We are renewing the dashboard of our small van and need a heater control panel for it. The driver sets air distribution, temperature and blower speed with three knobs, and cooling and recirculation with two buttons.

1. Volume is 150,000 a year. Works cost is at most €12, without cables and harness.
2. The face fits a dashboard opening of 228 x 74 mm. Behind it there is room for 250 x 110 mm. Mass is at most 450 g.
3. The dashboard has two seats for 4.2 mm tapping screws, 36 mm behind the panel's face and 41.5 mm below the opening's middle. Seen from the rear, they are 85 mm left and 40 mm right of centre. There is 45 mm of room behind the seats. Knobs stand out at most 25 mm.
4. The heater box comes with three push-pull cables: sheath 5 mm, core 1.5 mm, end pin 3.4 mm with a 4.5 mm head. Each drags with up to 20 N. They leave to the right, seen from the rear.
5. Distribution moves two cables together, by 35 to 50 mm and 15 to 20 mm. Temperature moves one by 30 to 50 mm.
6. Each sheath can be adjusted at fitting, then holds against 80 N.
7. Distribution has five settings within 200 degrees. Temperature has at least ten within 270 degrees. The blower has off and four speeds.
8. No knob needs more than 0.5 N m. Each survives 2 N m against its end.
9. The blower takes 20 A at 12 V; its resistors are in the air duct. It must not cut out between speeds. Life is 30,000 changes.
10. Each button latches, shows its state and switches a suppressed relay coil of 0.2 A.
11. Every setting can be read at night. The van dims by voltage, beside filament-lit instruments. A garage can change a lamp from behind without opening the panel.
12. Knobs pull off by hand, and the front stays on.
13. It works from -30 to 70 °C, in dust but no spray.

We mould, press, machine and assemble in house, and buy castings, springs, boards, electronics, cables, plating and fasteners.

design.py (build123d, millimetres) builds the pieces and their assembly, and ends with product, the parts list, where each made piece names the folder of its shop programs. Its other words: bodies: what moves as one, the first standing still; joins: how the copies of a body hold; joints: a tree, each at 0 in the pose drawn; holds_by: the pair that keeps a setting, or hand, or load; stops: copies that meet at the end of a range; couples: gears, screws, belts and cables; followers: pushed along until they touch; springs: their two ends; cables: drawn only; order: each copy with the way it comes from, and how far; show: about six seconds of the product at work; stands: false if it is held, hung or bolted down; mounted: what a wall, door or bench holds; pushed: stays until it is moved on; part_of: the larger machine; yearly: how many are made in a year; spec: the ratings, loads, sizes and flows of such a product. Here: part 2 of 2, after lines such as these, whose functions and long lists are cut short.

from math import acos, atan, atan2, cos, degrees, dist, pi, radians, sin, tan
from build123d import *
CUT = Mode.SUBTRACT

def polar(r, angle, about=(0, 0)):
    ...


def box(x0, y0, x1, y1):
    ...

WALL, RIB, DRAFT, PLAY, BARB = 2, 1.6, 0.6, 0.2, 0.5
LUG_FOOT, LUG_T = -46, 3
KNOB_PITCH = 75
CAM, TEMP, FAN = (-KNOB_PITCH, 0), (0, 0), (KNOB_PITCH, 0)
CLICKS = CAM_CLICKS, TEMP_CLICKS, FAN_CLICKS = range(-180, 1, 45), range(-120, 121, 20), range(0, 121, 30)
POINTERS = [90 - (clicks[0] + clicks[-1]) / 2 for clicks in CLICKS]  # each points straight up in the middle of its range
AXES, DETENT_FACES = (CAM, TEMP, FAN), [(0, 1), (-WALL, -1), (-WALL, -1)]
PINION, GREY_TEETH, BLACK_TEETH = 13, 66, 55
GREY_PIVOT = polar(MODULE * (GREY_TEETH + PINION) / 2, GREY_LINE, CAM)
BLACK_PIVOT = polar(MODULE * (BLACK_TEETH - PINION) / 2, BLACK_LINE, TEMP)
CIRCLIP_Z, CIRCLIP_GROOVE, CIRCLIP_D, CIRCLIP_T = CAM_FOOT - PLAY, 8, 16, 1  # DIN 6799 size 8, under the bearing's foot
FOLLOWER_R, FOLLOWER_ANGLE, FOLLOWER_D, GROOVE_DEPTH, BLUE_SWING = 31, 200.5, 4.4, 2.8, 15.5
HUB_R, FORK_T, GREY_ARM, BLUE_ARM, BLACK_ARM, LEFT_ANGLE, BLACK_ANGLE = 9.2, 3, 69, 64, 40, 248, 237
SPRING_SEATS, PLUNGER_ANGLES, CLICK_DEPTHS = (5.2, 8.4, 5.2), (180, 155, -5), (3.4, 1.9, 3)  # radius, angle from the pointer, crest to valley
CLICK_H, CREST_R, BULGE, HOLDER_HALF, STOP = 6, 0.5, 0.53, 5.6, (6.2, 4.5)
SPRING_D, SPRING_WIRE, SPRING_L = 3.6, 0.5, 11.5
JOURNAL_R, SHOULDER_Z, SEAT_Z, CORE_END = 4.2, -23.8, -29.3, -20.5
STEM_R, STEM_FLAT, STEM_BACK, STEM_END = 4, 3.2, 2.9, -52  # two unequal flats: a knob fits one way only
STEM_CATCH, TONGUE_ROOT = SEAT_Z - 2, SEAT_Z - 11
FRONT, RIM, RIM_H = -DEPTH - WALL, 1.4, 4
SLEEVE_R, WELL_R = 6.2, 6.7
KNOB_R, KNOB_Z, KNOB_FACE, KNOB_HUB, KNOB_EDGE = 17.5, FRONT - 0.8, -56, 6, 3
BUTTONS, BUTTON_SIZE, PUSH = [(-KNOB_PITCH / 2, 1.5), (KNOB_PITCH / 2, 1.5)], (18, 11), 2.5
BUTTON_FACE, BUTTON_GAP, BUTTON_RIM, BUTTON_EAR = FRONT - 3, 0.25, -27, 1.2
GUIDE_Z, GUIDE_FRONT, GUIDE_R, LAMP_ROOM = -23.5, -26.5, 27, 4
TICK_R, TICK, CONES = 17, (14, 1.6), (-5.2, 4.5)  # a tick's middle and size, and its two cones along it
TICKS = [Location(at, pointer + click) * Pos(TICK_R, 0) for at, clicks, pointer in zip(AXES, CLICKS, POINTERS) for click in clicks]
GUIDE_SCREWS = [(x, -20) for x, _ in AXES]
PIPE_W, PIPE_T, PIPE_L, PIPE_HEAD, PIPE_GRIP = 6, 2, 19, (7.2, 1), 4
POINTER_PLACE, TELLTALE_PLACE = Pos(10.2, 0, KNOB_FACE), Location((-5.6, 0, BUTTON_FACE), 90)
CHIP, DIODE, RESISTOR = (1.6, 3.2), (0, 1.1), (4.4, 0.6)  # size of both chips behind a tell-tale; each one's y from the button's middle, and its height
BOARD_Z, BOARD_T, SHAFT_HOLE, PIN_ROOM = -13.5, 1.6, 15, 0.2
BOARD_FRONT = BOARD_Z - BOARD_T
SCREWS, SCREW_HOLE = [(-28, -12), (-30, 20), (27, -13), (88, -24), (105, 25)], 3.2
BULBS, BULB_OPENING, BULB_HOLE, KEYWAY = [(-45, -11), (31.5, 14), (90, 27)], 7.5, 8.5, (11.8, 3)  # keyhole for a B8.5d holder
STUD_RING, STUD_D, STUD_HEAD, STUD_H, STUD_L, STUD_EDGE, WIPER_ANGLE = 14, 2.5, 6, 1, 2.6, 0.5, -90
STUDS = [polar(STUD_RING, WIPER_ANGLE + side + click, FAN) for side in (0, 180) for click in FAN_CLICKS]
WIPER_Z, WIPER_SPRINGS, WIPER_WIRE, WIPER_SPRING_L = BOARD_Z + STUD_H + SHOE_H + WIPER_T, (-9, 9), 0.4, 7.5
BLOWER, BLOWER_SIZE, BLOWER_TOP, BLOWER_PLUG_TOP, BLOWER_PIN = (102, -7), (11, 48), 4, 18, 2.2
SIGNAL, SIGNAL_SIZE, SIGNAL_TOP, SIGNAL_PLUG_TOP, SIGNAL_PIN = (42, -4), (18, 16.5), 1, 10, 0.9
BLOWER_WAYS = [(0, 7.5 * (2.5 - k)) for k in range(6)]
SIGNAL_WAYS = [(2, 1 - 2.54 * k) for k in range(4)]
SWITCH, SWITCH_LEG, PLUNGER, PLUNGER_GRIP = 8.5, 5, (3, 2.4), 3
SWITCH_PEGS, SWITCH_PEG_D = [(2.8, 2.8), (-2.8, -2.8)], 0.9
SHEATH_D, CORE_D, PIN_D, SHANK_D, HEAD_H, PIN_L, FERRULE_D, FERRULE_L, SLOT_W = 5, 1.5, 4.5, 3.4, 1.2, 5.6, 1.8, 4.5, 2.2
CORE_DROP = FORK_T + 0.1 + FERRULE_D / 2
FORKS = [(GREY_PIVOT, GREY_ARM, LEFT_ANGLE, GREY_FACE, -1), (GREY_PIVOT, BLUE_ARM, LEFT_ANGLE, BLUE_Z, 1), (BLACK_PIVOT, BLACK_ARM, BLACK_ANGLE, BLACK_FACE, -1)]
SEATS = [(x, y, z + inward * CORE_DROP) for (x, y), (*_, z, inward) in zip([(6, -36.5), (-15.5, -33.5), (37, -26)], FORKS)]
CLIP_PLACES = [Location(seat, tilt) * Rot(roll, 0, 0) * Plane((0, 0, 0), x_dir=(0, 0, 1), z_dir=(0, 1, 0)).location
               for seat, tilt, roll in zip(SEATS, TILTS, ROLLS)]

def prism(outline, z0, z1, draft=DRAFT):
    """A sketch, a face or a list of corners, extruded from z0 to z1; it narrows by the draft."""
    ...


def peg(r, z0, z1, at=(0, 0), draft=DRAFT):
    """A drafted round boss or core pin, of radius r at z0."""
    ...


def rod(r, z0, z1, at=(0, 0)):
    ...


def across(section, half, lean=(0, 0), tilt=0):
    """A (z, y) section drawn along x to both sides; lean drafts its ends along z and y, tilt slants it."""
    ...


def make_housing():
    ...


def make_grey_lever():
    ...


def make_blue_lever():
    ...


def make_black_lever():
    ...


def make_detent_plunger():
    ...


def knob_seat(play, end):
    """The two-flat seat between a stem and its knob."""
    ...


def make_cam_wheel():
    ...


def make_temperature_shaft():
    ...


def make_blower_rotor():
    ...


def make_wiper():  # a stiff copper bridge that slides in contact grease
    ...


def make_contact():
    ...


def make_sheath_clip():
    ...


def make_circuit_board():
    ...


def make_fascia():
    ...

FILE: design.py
def make_light_guide():
    """Each filament stands in a hole of the plate and lights it edgewise. Cones of 45 degrees turn the light forward into
    a blade at each click, which shows as a tick and, under the knob, lights the pointer; the far cones are deeper."""
    with BuildPart() as guide:
        with BuildSketch(Plane.XY.offset(GUIDE_Z)):
            SlotCenterToCenter(2 * KNOB_PITCH, 2 * GUIDE_R)
            SlotArc(Edge.make_line(FAN, BULBS[2]), 2 * (LAMP_ROOM + 2.5))
            with Locations(*BUTTONS):
                RectangleRounded(BUTTON_SIZE[0] + 2 * BUTTON_EAR + 1, BUTTON_SIZE[1] + 1, 2.5, mode=CUT)
            for places, r in ((BULBS, LAMP_ROOM), (AXES, SLEEVE_R + 0.3), (GUIDE_SCREWS, SCREW_HOLE / 2)):
                with Locations(*places):
                    Circle(r, mode=CUT)
        extrude(amount=GUIDE_FRONT - GUIDE_Z)
        with BuildSketch() as s, Locations(*TICKS):
            Rectangle(*TICK)
        add(prism(s, GUIDE_FRONT, FRONT))
        places = [tuple((tick * Pos(r, 0)).position)[:2] for tick in TICKS for r in CONES]
        depths = [round(0.6 + min(dist(at, bulb) for bulb in BULBS) / 35, 1) for at in places]
        add([peg(depth + 0.1, GUIDE_Z, GUIDE_Z - depth, at, 45) for at, depth in zip(places, depths)], mode=CUT)
    return guide.part


def make_light_pipe():  # a knob's pointer, and a button's tell-tale
    with BuildPart() as pipe:
        with BuildSketch():
            Rectangle(PIPE_W, PIPE_L, align=(Align.CENTER, Align.MIN))
            Rectangle(*PIPE_HEAD, align=(Align.CENTER, Align.MIN))
        extrude(amount=PIPE_T / 2, both=True)
    return pipe.part


def pipe_seat(place):
    """The press seat of a light pipe, and the recess for its head."""
    x, y, head = PIPE_W / 2 - 0.04, PIPE_T / 2 - 0.04, PIPE_HEAD[0] / 2 + 0.05
    return [place * s for s in prism(box(-x, -y, x, y), 0, PIPE_GRIP, 0) + prism(box(-head, -y, head, y), 0, PIPE_HEAD[1], 0)]


def knob_window(reach):
    """The opening in a knob's hub for the stem's barb."""
    return prism(box(STEM_FLAT - 0.5, -1.7, reach, 1.7), STEM_CATCH + 0.1, STEM_CATCH - 3.2, 0)[0]


def knob_hollow():
    return peg(KNOB_R - 2.2, KNOB_Z, KNOB_FACE + WALL, draft=1.5)

def make_knob():
    lean = (KNOB_Z - KNOB_FACE) * tan(radians(1.5))
    with BuildPart() as knob:
        add(peg(KNOB_R, KNOB_Z, KNOB_FACE, draft=1.5))
        fillet(knob.edges().sort_by(Axis.Z)[0], KNOB_EDGE)
        with PolarLocations(KNOB_R + 3.4, 11, 30, 330):  # flutes
            add(peg(4 + lean, KNOB_FACE, KNOB_Z, draft=1.5), mode=CUT)
        add(knob_hollow(), mode=CUT)
        fillet(knob.edges(Select.LAST).filter_by(GeomType.CIRCLE).sort_by(Axis.Z)[0], KNOB_EDGE - WALL)
        add([peg(KNOB_HUB + PLAY, KNOB_FACE + WALL, SEAT_Z), *prism(box(5, -2.2, KNOB_R - 2, 2.2), KNOB_FACE + WALL, KNOB_FACE + PIPE_GRIP)])
        add([knob_seat(0.05, KNOB_FACE + WALL), knob_window(KNOB_HUB + 1), *pipe_seat(POINTER_PLACE)], mode=CUT)
        for y in (-3.5, 3.5):  # two slits make a spring tongue of the window's side
            add(prism(box(0, y - 0.6, KNOB_HUB + 1, y + 0.6), SEAT_Z, TONGUE_ROOT), mode=CUT)
    return knob.part


def button_hollow():
    with BuildSketch() as s:
        RectangleRounded(*BUTTON_SIZE, 2)
        offset(amount=-1.3)
    return prism(s, BUTTON_RIM, BUTTON_FACE + RIB)


def make_button():
    floor, seat = BUTTON_FACE + RIB, BOARD_FRONT - SWITCH - PUSH - 0.3
    with BuildPart() as button:
        with BuildSketch() as s:
            RectangleRounded(*BUTTON_SIZE, 2)
        add(prism(s, BUTTON_RIM, BUTTON_FACE))
        fillet(button.faces().sort_by(Axis.Z)[0].edges(), 1.2)
        add(button_hollow(), mode=CUT)
        # two legs: their ears keep it behind the fascia, and their feet end the stroke on the board
        with BuildSketch() as legs, GridLocations(BUTTON_SIZE[0] + 2 * BUTTON_EAR - 1.8, 0, 2, 1):
            Rectangle(1.8, 5)
        add(prism(legs, BUTTON_RIM, BUTTON_RIM - BUTTON_EAR) + prism(legs, BUTTON_RIM, BOARD_FRONT - PUSH))
        x, y = PLUNGER[0] / 2 - 0.04, PLUNGER[1] / 2 - 0.04  # press fit on the switch's plunger, with a lead-in
        add(prism(box(-x - 1.3, -y - 1.3, x + 1.3, y + 1.3), floor, seat) + prism(box(-8.2, -4.5, -2, 4.5), floor, BUTTON_FACE + PIPE_GRIP))
        add(prism(box(-x, -y, x, y), seat, seat - PLUNGER_GRIP, 0) + prism(box(-x - 0.3, -y - 0.3, x + 0.3, y + 0.3), seat, seat - 0.6, 30), mode=CUT)
        add([peg(1.1, seat - PLUNGER_GRIP, floor), *pipe_seat(TELLTALE_PLACE)], mode=CUT)
    return button.part


def coil(wire, length):
    with BuildPart() as spring:
        with BuildSketch():
            Circle(SPRING_D / 2)
            Circle(SPRING_D / 2 - wire, mode=CUT)
        extrude(amount=length)
    return spring.part


def make_detent_spring():
    return coil(SPRING_WIRE, SPRING_L)


def make_wiper_spring():
    return coil(WIPER_WIRE, WIPER_SPRING_L)


# Bought parts
def make_circlip():
    with BuildPart() as circlip:
        with BuildSketch():
            Circle(CIRCLIP_D / 2)
            Circle(CIRCLIP_GROOVE / 2, mode=CUT)
            Polygon((0, -3.3), (3, -3.3), (9, -4.4), (9, 4.4), (3, 3.3), (0, 3.3), align=None, mode=CUT)
        extrude(amount=CIRCLIP_T)
    return circlip.part


def make_screw():
    with BuildPart() as screw:
        add([rod(2.75, 0, 2.4), rod(1.45, 0, -9.5)])
        fillet(screw.edges().sort_by(Axis.Z)[-1], 1)
        with Locations((0, 0, 2.4)):
            Box(3, 0.7, 2.4, mode=CUT)
            Box(0.7, 3, 2.4, mode=CUT)
    return screw.part


def make_bulb_holder():
    with BuildPart() as holder:
        add([rod(6.5, 0, 2), rod(BULB_HOLE / 2 - 0.1, 0, -6)])
        add(Rot(0, 0, 40) * prism(box(-5, -2, 5, 2), 2, 7, 0)[0])  # grip
        add(prism(box(-1.2, -5.4, 1.2, 5.4), -BOARD_T, -BOARD_T - 1.5, 0))  # bayonet lugs
        add(prism(box(-5.4, -1.4, 5.4, 1.4), 0, -0.3, 30))
        add(rod(2.5, -1, -6), mode=CUT)
    return holder.part


def make_bulb():
    with BuildPart() as bulb:
        add(rod(2.5, -1, -15.5))
        fillet(bulb.edges().sort_by(Axis.Z)[0], 2.2)
    return bulb.part

def make_socket(size, top, ways, pin):
    with BuildPart() as socket:
        with BuildSketch(Plane.XY.offset(BOARD_Z)):
            RectangleRounded(*size, 1)
        extrude(amount=top - BOARD_Z)
        with BuildSketch(Plane.XY.offset(BOARD_Z + 3)):
            Rectangle(size[0] - 2.4, size[1] - 2.4)
        extrude(amount=top - BOARD_Z, mode=CUT)
        with Locations((size[0] / 2, 0, top - 3)):  # window for the plug's latch
            Box(4, 5, 3, mode=CUT)
        add([rod(pin / 2, BOARD_FRONT - 1.5, BOARD_Z + 10, at) for at in ways])
    return socket.part


def plug_nose(size, top, ways, pin):
    x, y = size[0] / 2 - 1.3, size[1] / 2 - 1.3
    with BuildPart() as nose:
        add(prism(box(-x, -y, x, y), BOARD_Z + 3, top, 0))
        add(Rot(0, 0, -90) * across([(top - 1.6, x), (top - 1.6, x + 0.6), (top - 4.2, x)], 2))
        add([rod(pin / 2, BOARD_Z, BOARD_Z + 10.5, at) for at in ways], mode=CUT)
    return nose.part


def make_blower_plug():
    with BuildPart() as plug:
        add(plug_nose(BLOWER_SIZE, BLOWER_TOP, BLOWER_WAYS, BLOWER_PIN))
        add(prism(box(-4.2, -25.5, 4, 24.7), BLOWER_TOP, BLOWER_PLUG_TOP, 0) + prism(box(4, -1, 9.5, 8), 8, 16, 0))
        add(prism(box(5, 0.5, 8, 6.5), 8, 16, 0), mode=CUT)  # thumb latch
        with Locations(*[(x, y, BLOWER_PLUG_TOP) for x, y in BLOWER_WAYS]):
            Box(5.5, 6, 6, mode=CUT)
        with Locations((-4.2, 0, BLOWER_PLUG_TOP - 5)), GridLocations(0, 3, 1, 15):  # grip
            Box(0.8, 1, 6, mode=CUT)
    return plug.part


def make_signal_plug():
    with BuildPart() as plug:
        add(plug_nose(SIGNAL_SIZE, SIGNAL_TOP, SIGNAL_WAYS, SIGNAL_PIN))
        add(prism(box(-6.7, -8.2, 8.5, 2.6), SIGNAL_TOP, SIGNAL_PLUG_TOP, 0) + prism(box(-2.8, 2.6, 6, 9.7), SIGNAL_TOP, 9, 0))
        add(prism(box(-1.3, 3.8, 4.5, 8), 3, 9, 0), mode=CUT)  # thumb latch
        with Locations(*[(x + step, y, SIGNAL_PLUG_TOP) for x, y in SIGNAL_WAYS for step in (-6, 0, 4)]):
            Box(2, 1.9, 4, mode=CUT)
    return plug.part


def make_switch():
    with BuildPart() as switch:
        with Locations((0, 0, BOARD_FRONT)):
            Box(SWITCH, SWITCH, SWITCH, align=(Align.CENTER, Align.CENTER, Align.MAX))
            Box(1.2, 2 * SWITCH_LEG + 1, 0.3, align=(Align.CENTER, Align.CENTER, Align.MAX))  # solder legs
        add([rod(SWITCH_PEG_D / 2, BOARD_FRONT, BOARD_FRONT + 1.2, at) for at in SWITCH_PEGS])
        with Locations((0, 0, BOARD_FRONT - SWITCH)):
            Box(PLUNGER[0] + 0.1, PLUNGER[1] + 0.1, 2 * (PLUNGER_GRIP + PUSH), mode=CUT)
    return switch.part


def make_plunger():
    with BuildPart() as plunger:
        with BuildSketch(Plane.XY.offset(BOARD_FRONT - SWITCH + PLUNGER_GRIP)):
            Rectangle(*PLUNGER)
        extrude(amount=-(2 * PLUNGER_GRIP + PUSH + 0.3))
    return plunger.part


def make_chip(y, height):  # a tell-tale's diode, and its resistor
    with BuildPart() as chip:
        with Locations((TELLTALE_PLACE.position.X, y, BOARD_FRONT)):
            Box(*CHIP, height, align=(Align.CENTER, Align.CENTER, Align.MAX))
    return chip.part


def make_cable_pin():
    with BuildPart() as pin:
        add([rod(PIN_D / 2, 0, -HEAD_H), rod(SHANK_D / 2, 0, -PIN_L)])
        chamfer(pin.edges().sort_by(Axis.Z)[-1], 0.4)
        add(Pos(0, 0, -CORE_DROP) * Rot(0, 90, 0) * rod(FERRULE_D / 2, 0, FERRULE_L))  # round the core, under the fork
    return pin.part


def on_sheath(cable, x=-8):
    """A point on a sheath's axis, x from the middle of its clip; by default its mouth."""
    return (CLIP_PLACES[cable] * Pos(0, x)).position


def make_sheath(cable, straight, end):
    with BuildPart() as sheath:
        with BuildLine() as path:
            line = Line(on_sheath(cable), on_sheath(cable, straight))
            TangentArc(line @ 1, end, tangent=line % 1)
        with BuildSketch(Plane(line @ 0, z_dir=line % 0)):
            Circle(SHEATH_D / 2)
            Circle(CORE_D / 2 + 0.15, mode=CUT)
        sweep(path=path.line)
    return sheath.part


def detent(station, r):
    """The place, its z pointing outward, that lies r beyond the seat of a detent's spring."""
    floor, side = DETENT_FACES[station]
    radial = Plane((SPRING_SEATS[station] + r, 0, floor + side * CLICK_H / 2), x_dir=(0, 1, 0), z_dir=(1, 0, 0))
    return Location(AXES[station], POINTERS[station] + PLUNGER_ANGLES[station]) * radial.location


def pin_at(cable, swing=0):
    pivot, arm, angle, z, _ = FORKS[cable]
    return Vector(*polar(arm, angle + swing, pivot), z)


def heading(cable, swing=0):
    """The angle from a cable's pin to the mouth of its sheath, with the lever swung."""
    run = on_sheath(cable) - pin_at(cable, swing)
    return degrees(atan2(run.Y, run.X))


PANEL, FLIP, UPRIGHT = Pos(0, 0, -LUG_FOOT) * Rot(90, 0, 0), Rot(180, 0, 0), Rot(90, 0, 0)
STATIONS = [PANEL * Location(at, pointer) for at, pointer in zip(AXES, POINTERS)]
PIN_PLACES = [Location(pin_at(k), heading(k)) * Rot(90 + 90 * inward, 0, 0) for k, (*_, inward) in enumerate(FORKS)]
WIPER_PLACE = Location((*FAN, WIPER_Z), WIPER_ANGLE)

if __name__ == "__main__":
    knob, button, clip, pin, contact, screw = make_knob(), make_button(), make_sheath_clip(), make_cable_pin(), make_contact(), make_screw()
    slider, spring, wiper_spring, pipe = make_detent_plunger(), make_detent_spring(), make_wiper_spring(), make_light_pipe()
    holder, bulb, switch, plunger = make_bulb_holder(), make_bulb(), make_switch(), make_plunger()
    diode, resistor = make_chip(*DIODE), make_chip(*RESISTOR)
    assembly = Compound(children=[
        PANEL * make_housing(),  # Housing-1
        PANEL * Pos(GREY_PIVOT) * make_grey_lever(),  # Grey lever-1
        PANEL * Pos(GREY_PIVOT) * make_blue_lever(),  # Blue lever-1
        PANEL * Pos(BLACK_PIVOT) * make_black_lever(),  # Black lever-1
        STATIONS[0] * make_cam_wheel(),  # Cam wheel-1
        STATIONS[1] * make_temperature_shaft(),  # Temperature shaft-1
        STATIONS[2] * make_blower_rotor(),  # Blower rotor-1
        STATIONS[0] * Pos(0, 0, CIRCLIP_Z - CIRCLIP_T) * make_circlip(),  # Circlip-1
        PANEL * WIPER_PLACE * FLIP * make_wiper(),  # Wiper-1
        *[PANEL * WIPER_PLACE * Pos(r, 0) * wiper_spring for r in WIPER_SPRINGS],  # Wiper spring
        PANEL * Pos(0, 0, BOARD_FRONT) * make_circuit_board(),  # Circuit board-1
        PANEL * make_light_guide(),  # Light guide-1
        PANEL * make_fascia(),  # Fascia-1
        *[place * knob for place in STATIONS],  # Knob
        *[PANEL * Pos(at) * button for at in BUTTONS],  # Button
        *[place * UPRIGHT * pipe for place in [*(s * POINTER_PLACE for s in STATIONS), *(PANEL * Pos(at) * TELLTALE_PLACE for at in BUTTONS)]],  # Light pipe
        *[PANEL * Pos(at) * switch for at in BUTTONS],  # Push switch
        *[PANEL * Pos(at) * plunger for at in BUTTONS],  # Switch plunger
        *[PANEL * Pos(at) * diode for at in BUTTONS],  # Diode
        *[PANEL * Pos(at) * resistor for at in BUTTONS],  # Resistor
        *[PANEL * Pos(*at, BOARD_Z) * contact for at in STUDS],  # Contact
        *[PANEL * place * screw for place in [*(Pos(*at, BOARD_FRONT) * FLIP for at in SCREWS), *(Pos(*at, GUIDE_Z) for at in GUIDE_SCREWS)]],  # Screw
        *[PANEL * detent(k, SPRING_L) * slider for k in range(3)],  # Detent plunger
        *[PANEL * detent(k, 0) * spring for k in range(3)],  # Detent spring
        *[PANEL * Pos(*at, BOARD_Z) * holder for at in BULBS],  # Bulb holder
        *[PANEL * Pos(*at, BOARD_Z) * bulb for at in BULBS],  # Bulb
        PANEL * Pos(BLOWER) * make_socket(BLOWER_SIZE, BLOWER_TOP, BLOWER_WAYS, BLOWER_PIN),  # Blower socket-1
        PANEL * Pos(SIGNAL) * make_socket(SIGNAL_SIZE, SIGNAL_TOP, SIGNAL_WAYS, SIGNAL_PIN),  # Signal socket-1
        PANEL * Pos(BLOWER) * make_blower_plug(),  # Blower plug-1
        PANEL * Pos(SIGNAL) * make_signal_plug(),  # Signal plug-1
        *[PANEL * place * pin for place in PIN_PLACES],  # Cable pin
        PANEL * make_sheath(0, 30, (97, -38, 19)),  # Grey sheath-1
        PANEL * make_sheath(1, 28, (89, -43, 14)),  # Blue sheath-1
        PANEL * make_sheath(2, 8, (103, -33.5, 33)),  # Black sheath-1
        *[PANEL * place * clip for place in CLIP_PLACES],  # Sheath clip
    ])


def spot(x, y, z=0):
    """A point of the panel in the product's frame."""
    return [x, -z, y - LUG_FOOT]


def way(x, y, z=0):
    return [x, -z, y]


REAR, FORE, BELOW = way(0, 0, 1), way(0, 0, -1), way(0, -1)


def made(name, material, finish, **more):
    return {name: {"folder": name.lower().replace(" ", "_"), "material": material, "finish": finish, **more}}


def bought(name, what, material, finish, **more):
    return {name: {"bought": what, "material": material, "finish": finish, **more}}


def copies(name, count):
    return [f"{name}-{k + 1}" for k in range(count)]


def hinge(name, at, span, **more):
    return {"name": name, "type": "hinge", "on": "frame", "moves": name, "at": spot(*at), "axis": REAR, "range": [span[0], span[-1]], **more}


def core(cable):
    start, end = (PIN_PLACES[cable] * Pos(FERRULE_L, 0, -CORE_DROP)).position, on_sheath(cable)
    return {"d": CORE_D, "finish": "zinc steel", "through": [
        [f"pin {cable + 1}", spot(*start), way(*(end - start).normalized())], ["frame", spot(*end), way(*(on_sheath(cable, 0) - end).normalized())]]}


def fit_pin(cable):
    """A pin leaves its fork by turning until its core lies in the slot."""
    *_, angle, _, inward = FORKS[cable]
    return {"put": [f"Cable pin-{cable + 1}"], "turn": {"at": spot(*pin_at(cable)), "axis": REAR, "angle": angle - 360 - heading(cable)},
            "path": [way(0, 0, -inward * (PIN_L + 0.3)), way(0, -25) if inward > 0 else way(0, 0, 25)]}


def fit_sheath(cable):
    off = CLIP_PLACES[cable] * Pos(0, 0, -12)
    return [put(f"{COLOURS[cable]} sheath-1", BELOW, 30),
            {"put": [f"Sheath clip-{cable + 1}"], "path": [way(*(off.position - Vector(SEATS[cable]))), way(0, -25)]}]


def swivel(cable, swing):
    """How far a cable's pin turns in its fork as the lever swings."""
    return heading(cable, swing) - heading(cable) - swing


def turned(distribution, temperature):
    """Two knobs' angles, and the swivel of the cable pins that goes with them."""
    swings = distribution * GREY_RATIO, distribution * BLUE_SWING / CAM_CLICKS[0], temperature * BLACK_RATIO
    return {"distribution": distribution, "temperature": temperature, **{f"pin {k + 1}": swivel(k, a) for k, a in enumerate(swings)}}


def wire(d, colour, plug, pin, z, bend, end):
    start = Vector(*plug, z) + Vector(pin)
    return {"d": d, "finish": f"{colour} plastic", "through": [
        ["frame", spot(*start), REAR], ["frame", spot(*bend), way(*(Vector(end) - start).normalized())], ["frame", spot(*end), way(*(Vector(end) - Vector(bend)).normalized())]]}


def put(names, source, travel, **more):
    return {"put": [names] if isinstance(names, str) else names, "from": source, "travel": travel, **more}


ROTORS, KNOBS = ["Cam wheel-1", "Temperature shaft-1", "Blower rotor-1"], ["distribution", "temperature", "blower"]
COLOURS, OUTWARD = ["Grey", "Blue", "Black"], [way(*polar(1, pointer + angle)) for pointer, angle in zip(POINTERS, PLUNGER_ANGLES)]
GREY_RATIO, BLACK_RATIO = -PINION / GREY_TEETH, PINION / BLACK_TEETH
SWINGS = (0, CAM_CLICKS[0] * GREY_RATIO), (0, BLUE_SWING), (TEMP_CLICKS[0] * BLACK_RATIO, TEMP_CLICKS[-1] * BLACK_RATIO)
FLAP, GRIP, STOP_TORQUE, STOP_ARM = 20, 80, 2, 14  # N of drag in a cable; N that a saddle holds; N m of a hand that forces a knob against its stop, and that stop's radius
PUSH_SWITCH = "latching push switch 8.5 x 8.5, one pole, 4 N, surface mount with locating pegs, 30 V 0.3 A"
LAMP = "instrument bulb T5 12 V 1.2 W in its twist-lock base B8.5d"
product = {
    "name": "Heater control panel",
    "yearly": 150000,
    "part_of": "car heating and air conditioning system",
    "stands": False,
    "mounted": ["Housing-1"],
    "pieces": {
        **made("Housing", "ABS", "#cbc4ab plastic"),
        **made("Grey lever", "PA6-GF30", "#5c5c61 plastic"),
        **made("Blue lever", "PA6-GF30", "#2f7792 plastic"),
        **made("Black lever", "PA6-GF30", "#26262b plastic"),
        **made("Cam wheel", "PBT-GF30", "#ddd7bf plastic"),
        **made("Temperature shaft", "PBT-GF30", "#ddd7bf plastic"),
        **made("Blower rotor", "PBT-GF30", "black plastic"),
        **made("Wiper", "copper", "silver"),
        **made("Wiper spring", "spring steel", "steel"),
        **made("Contact", "brass C260", "silver"),
        **made("Circuit board", "FR4", "green"),
        **made("Light guide", "PC", "clear"),
        **made("Light pipe", "PC", "clear"),
        **made("Fascia", "PC-ABS", "black plastic"),
        **made("Knob", "ABS", "black plastic"),
        **made("Button", "ABS", "black plastic"),
        **made("Sheath clip", "steel C45", "zinc steel", flexible=True),
        **made("Detent spring", "spring steel", "steel"),
        **made("Detent plunger", "acetal (POM)", "white plastic"),
        "Circlip": {"bought": f"DIN6799 {CIRCLIP_GROOVE}"},
        "Screw": {"bought": "TAPPING 2.9x9.5"},
        **bought("Push switch", PUSH_SWITCH, "PA6", "black plastic"),
        **bought("Switch plunger", PUSH_SWITCH, "PA6", "white plastic"),
        **bought("Diode", "amber light-emitting diode, chip 1206, 20 mA", "PC", "clear"),
        **bought("Resistor", "chip resistor 1206, 1 kohm, 0.25 W", "glass", "black plastic"),
        **bought("Bulb holder", LAMP, "PA6", "black plastic"),
        **bought("Bulb", LAMP, "glass", "clear", grams=0.5),
        **bought("Blower socket", "6-way board connector, 25 A", "PBT-GF30", "#7f8666 plastic"),
        **bought("Signal socket", "4-way board connector, 2.54 pitch, 3 A", "PBT-GF30", "#7f8666 plastic"),
        **bought("Blower plug", "6-way harness plug, 25 A", "PA6", "black plastic"),
        **bought("Signal plug", "4-way harness plug, 2.54 pitch, 3 A", "PA6", "black plastic"),
        **bought("Cable pin", "Bowden cable end nipple 4.5 with ferrule, cast on the core", "zinc", "zinc"),
        **bought("Grey sheath", "Bowden cable sheath 5 mm, grey", "PVC", "#85858c plastic"),
        **bought("Blue sheath", "Bowden cable sheath 5 mm, blue", "PVC", "#1d3c96 plastic"),
        **bought("Black sheath", "Bowden cable sheath 5 mm, black", "PVC", "black plastic"),
    },
    "bodies": {
        "frame": ["Housing-1"],
        "distribution": ["Cam wheel-1", "Circlip-1", "Knob-1", "Light pipe-1"],
        "temperature": ["Temperature shaft-1", "Knob-2", "Light pipe-2"],
        "blower": ["Blower rotor-1", "Wiper-1", *copies("Wiper spring", 2), "Knob-3", "Light pipe-3"],  # the wiper bridges two of the board's contacts
        **{f"{colour.lower()} lever": [f"{colour} lever-1"] for colour in COLOURS},
        **{f"pin {k}": [f"Cable pin-{k}"] for k in (1, 2, 3)},
        **{f"plunger {k}": [f"Detent plunger-{k}"] for k in (1, 2, 3)},
        **{f"button {k}": [f"Button-{k}", f"Switch plunger-{k}", f"Light pipe-{k + 3}"] for k in (1, 2)},
    },

    "joins": [
        ["Fascia-1", "Housing-1", "snap"], ["Blower plug-1", "Blower socket-1", "snap"], ["Signal plug-1", "Signal socket-1", "snap"],
        ["Grey lever-1", "Housing-1", "snap"], ["Black lever-1", "Housing-1", "snap"],  # the hooks hold them on their posts, free to turn
        *[[copy, rotor, "snap"] for copy, rotor in zip(copies("Knob", 3), ROTORS)],
        ["Circlip-1", "Cam wheel-1", "snap"],
        *[[f"Button-{k}", f"Switch plunger-{k}", "press"] for k in (1, 2)],
        *[[pipe, cap, "press"] for pipe, cap in zip(copies("Light pipe", 5), copies("Knob", 3) + copies("Button", 2))],
        *[[copy, "Circuit board-1", "solder"] for copy in [*copies("Contact", 10), *copies("Push switch", 2), *copies("Diode", 2), *copies("Resistor", 2), "Blower socket-1", "Signal socket-1"]],
        *[[copy, "Circuit board-1", "snap"] for copy in copies("Bulb holder", 3)],  # a bayonet whose sprung contacts grip the board's pads
        *[[copy, "Housing-1", "snap"] for copy in copies("Sheath clip", 3)],
        *[[f"Sheath clip-{k}", f"{colour} sheath-1", "clamp"] for k, colour in enumerate(COLOURS, 1)],
    ],
    "joints": [
        *[hinge(name, AXES[k], CLICKS[k], holds_by=[f"Detent plunger-{k + 1}", "Housing-1"]) for k, name in enumerate(KNOBS)],
        *[hinge(f"{colour.lower()} lever", FORKS[k][0], SWINGS[k]) for k, colour in enumerate(COLOURS)],
        # a cable's pull keeps its pin in line with the sheath
        *[hinge(f"pin {k + 1}", pin_at(k), sorted(swivel(k, a) for a in SWINGS[k]), on=f"{colour.lower()} lever", holds_by="load") for k, colour in enumerate(COLOURS)],
        *[{"name": f"plunger {k + 1}", "type": "slide", "on": KNOBS[k], "moves": f"plunger {k + 1}", "at": spot(*detent(k, SPRING_L).position),
           "axis": OUTWARD[k], "range": [-CLICK_DEPTHS[k], 0.1]} for k in range(3)],
        *[{"name": f"button {k}", "type": "slide", "on": "frame", "moves": f"button {k}", "at": spot(*at, BOARD_FRONT - SWITCH), "axis": REAR,
           "range": [0, PUSH], "holds_by": [f"Push switch-{k}", f"Switch plunger-{k}"]} for k, at in enumerate(BUTTONS, 1)],
    ],
    "stops": [{"joint": name, "at": end, "between": [rotor, "Housing-1"]} for name, rotor, clicks in zip(KNOBS, ROTORS, CLICKS) for end in (clicks[0], clicks[-1])]
    + [{"joint": f"button {k}", "at": PUSH, "between": [f"Button-{k}", "Circuit board-1"]} for k in (1, 2)],
    "couples": [
        {"follows": "grey lever", "drive": "distribution", "ratio": GREY_RATIO, "between": ["Grey lever-1", "Cam wheel-1"]},
        {"follows": "black lever", "drive": "temperature", "ratio": BLACK_RATIO, "between": ["Black lever-1", "Temperature shaft-1"]},
    ],
    "followers": [
        {"joint": "blue lever", "between": ["Blue lever-1", "Cam wheel-1"], "pushed": True},
        *[{"joint": f"plunger {k}", "between": [f"Detent plunger-{k}", "Housing-1"], "toward": 1} for k in (1, 2, 3)],
    ],
    "springs": [
        *[{"copy": f"Detent spring-{k + 1}", "from": [KNOBS[k], spot(*detent(k, 0).position)], "to": [f"plunger {k + 1}", spot(*detent(k, SPRING_L).position)]} for k in range(3)],
        *[{"copy": f"Wiper spring-{k}", "from": ["blower", spot(*polar(r, WIPER_ANGLE, FAN), WIPER_Z)],
           "to": ["blower", spot(*polar(r, WIPER_ANGLE, FAN), WIPER_Z + WIPER_SPRING_L)]} for k, r in enumerate(WIPER_SPRINGS, 1)],
    ],
    "cables": [
        *[core(k) for k in range(3)],
        *[wire(1.7, colour, SIGNAL, pin, 8, (58, -12.5 - 1.6 * k, 23 - k), (90 - k, -30 - k, 34 + k % 2 * 1.5))
          for k, (colour, pin) in enumerate(zip(("#2a6cb0", "#d8c39a", "#8a5540", "#9a96a0"), SIGNAL_WAYS))],
        *[wire(d, colour, BLOWER, pin, 15, bend, end) for pin, (d, colour, bend, end) in zip(BLOWER_WAYS, (
            (4.4, "#6e4a38", (104, -4, 36), (114, -22, 42)), (3.4, "#e8e8e8", (99.5, -8, 27), (103, -26, 34)),
            (3, "#d9ae14", (104.5, -13, 31), (114.5, -25, 37)), (2.4, "#75597a", (105.5, -18, 28), (115, -27.5, 33)),
            (2.2, "#d9703a", (106.5, -23, 26), (114.5, -29.5, 29)), (2.2, "#2e3a26", (108, -29, 23), (118.5, -36, 25))))],
    ],
    "order": [
        {"put": ["Housing-1"]},
        # a spring and its plunger are squeezed together and laid into their wheel, where the spring holds them
        *[step for k, name in enumerate(KNOBS) for step in (
            {"group": f"detent {k + 1}", "steps": [{"put": [f"Detent plunger-{k + 1}"]}, put(f"Detent spring-{k + 1}", [-v for v in OUTWARD[k]], 15)]},
            {"group": name, "steps": [{"put": [ROTORS[k]]}, put(f"@detent {k + 1}", way(0, 0, -DETENT_FACES[k][1]), 65)]})],
        put("@temperature", FORE, 50), put("@blower", FORE, 50), put(copies("Wiper spring", 2), FORE, 55), put("Wiper-1", FORE, 45),
        {"group": "board", "steps": [
            {"put": ["Circuit board-1"]}, put(copies("Contact", 10), REAR, 10), put(["Blower socket-1", "Signal socket-1"], REAR, 10),
            *[put([f"Push switch-{k}", f"Switch plunger-{k}"], FORE, 10) for k in (1, 2)],
            put(copies("Diode", 2) + copies("Resistor", 2), FORE, 10)]},
        put("@board", FORE, 60), put(copies("Screw", len(SCREWS)), FORE, 35),
        put("@distribution", REAR, 100), {"put": ["Circlip-1"], "path": [way(*polar(-14, POINTERS[0])), way(0, 0, -40)]},
        put("Blue lever-1", REAR, 45), put("Grey lever-1", REAR, 55), put("Black lever-1", REAR, 45),
        {"group": "fascia", "steps": [{"put": ["Fascia-1"]}, put("Light guide-1", REAR, 25), put(copies("Screw", 8)[len(SCREWS):], REAR, 25)]},
        put(copies("Button", 2), FORE, 45), put("@fascia", FORE, 45), put(copies("Knob", 3), FORE, 35), put(copies("Light pipe", 5), FORE, 45),
        *[put([f"Bulb holder-{k}", f"Bulb-{k}"], REAR, 75, turn={"at": spot(*at), "axis": REAR, "angle": 90}) for k, at in enumerate(BULBS, 1)],
        put(["Blower plug-1", "Signal plug-1"], REAR, 55),
        # a pin and its sheath are the ends of one cable, and arrive together
        *[fit_pin(k) for k in range(3)], *fit_sheath(2), *fit_sheath(1), *fit_sheath(0),
    ],

    "spec": {
        "volts": 12,
        "size": [226, None, None],
        "work": [{"drive": "distribution", "by": "hand", "out": "grey lever", "travel": 35, "newtons": FLAP * GREY_ARM},
                 {"drive": "distribution", "by": "hand", "out": "blue lever", "travel": 15, "newtons": FLAP * BLUE_ARM},  # at the same time
                 {"drive": "temperature", "by": "hand", "out": "black lever", "travel": 56, "newtons": FLAP * BLACK_ARM}],
        "loads": [*[{"joint": name, "newton_metres": STOP_TORQUE} for name in KNOBS],
                  {"on": "Housing-1", "newtons": 1000 * STOP_TORQUE / STOP_ARM, "way": way(0, 1), "at": spot(CAM[0] + STOP_ARM, HOLDER_HALF, CLICK_H / 2)},
                  *[{"on": "Housing-1", "newtons": GRIP, "way": [1, 0, 0], "at": spot(x, y + SHEATH_D / 2, z + 1)} for x, y, z in SEATS],
                  *[{"on": f"Cable pin-{k}", "newtons": FLAP, "way": [1, 0, 0]} for k in (1, 2, 3)]],
    },
    "show": [
        {"move": turned(-180, 0), "seconds": 1.5}, {"move": {**turned(-180, 120), "blower": 120}, "seconds": 1},
        {"move": {"button 1": PUSH, "button 2": PUSH}, "light": True, "seconds": 0.5}, {"move": turned(-180, -120), "seconds": 1.5},
        {"move": {**turned(0, 0), "blower": 0, "button 1": 0, "button 2": 0}, "seconds": 1.5},
    ],
}
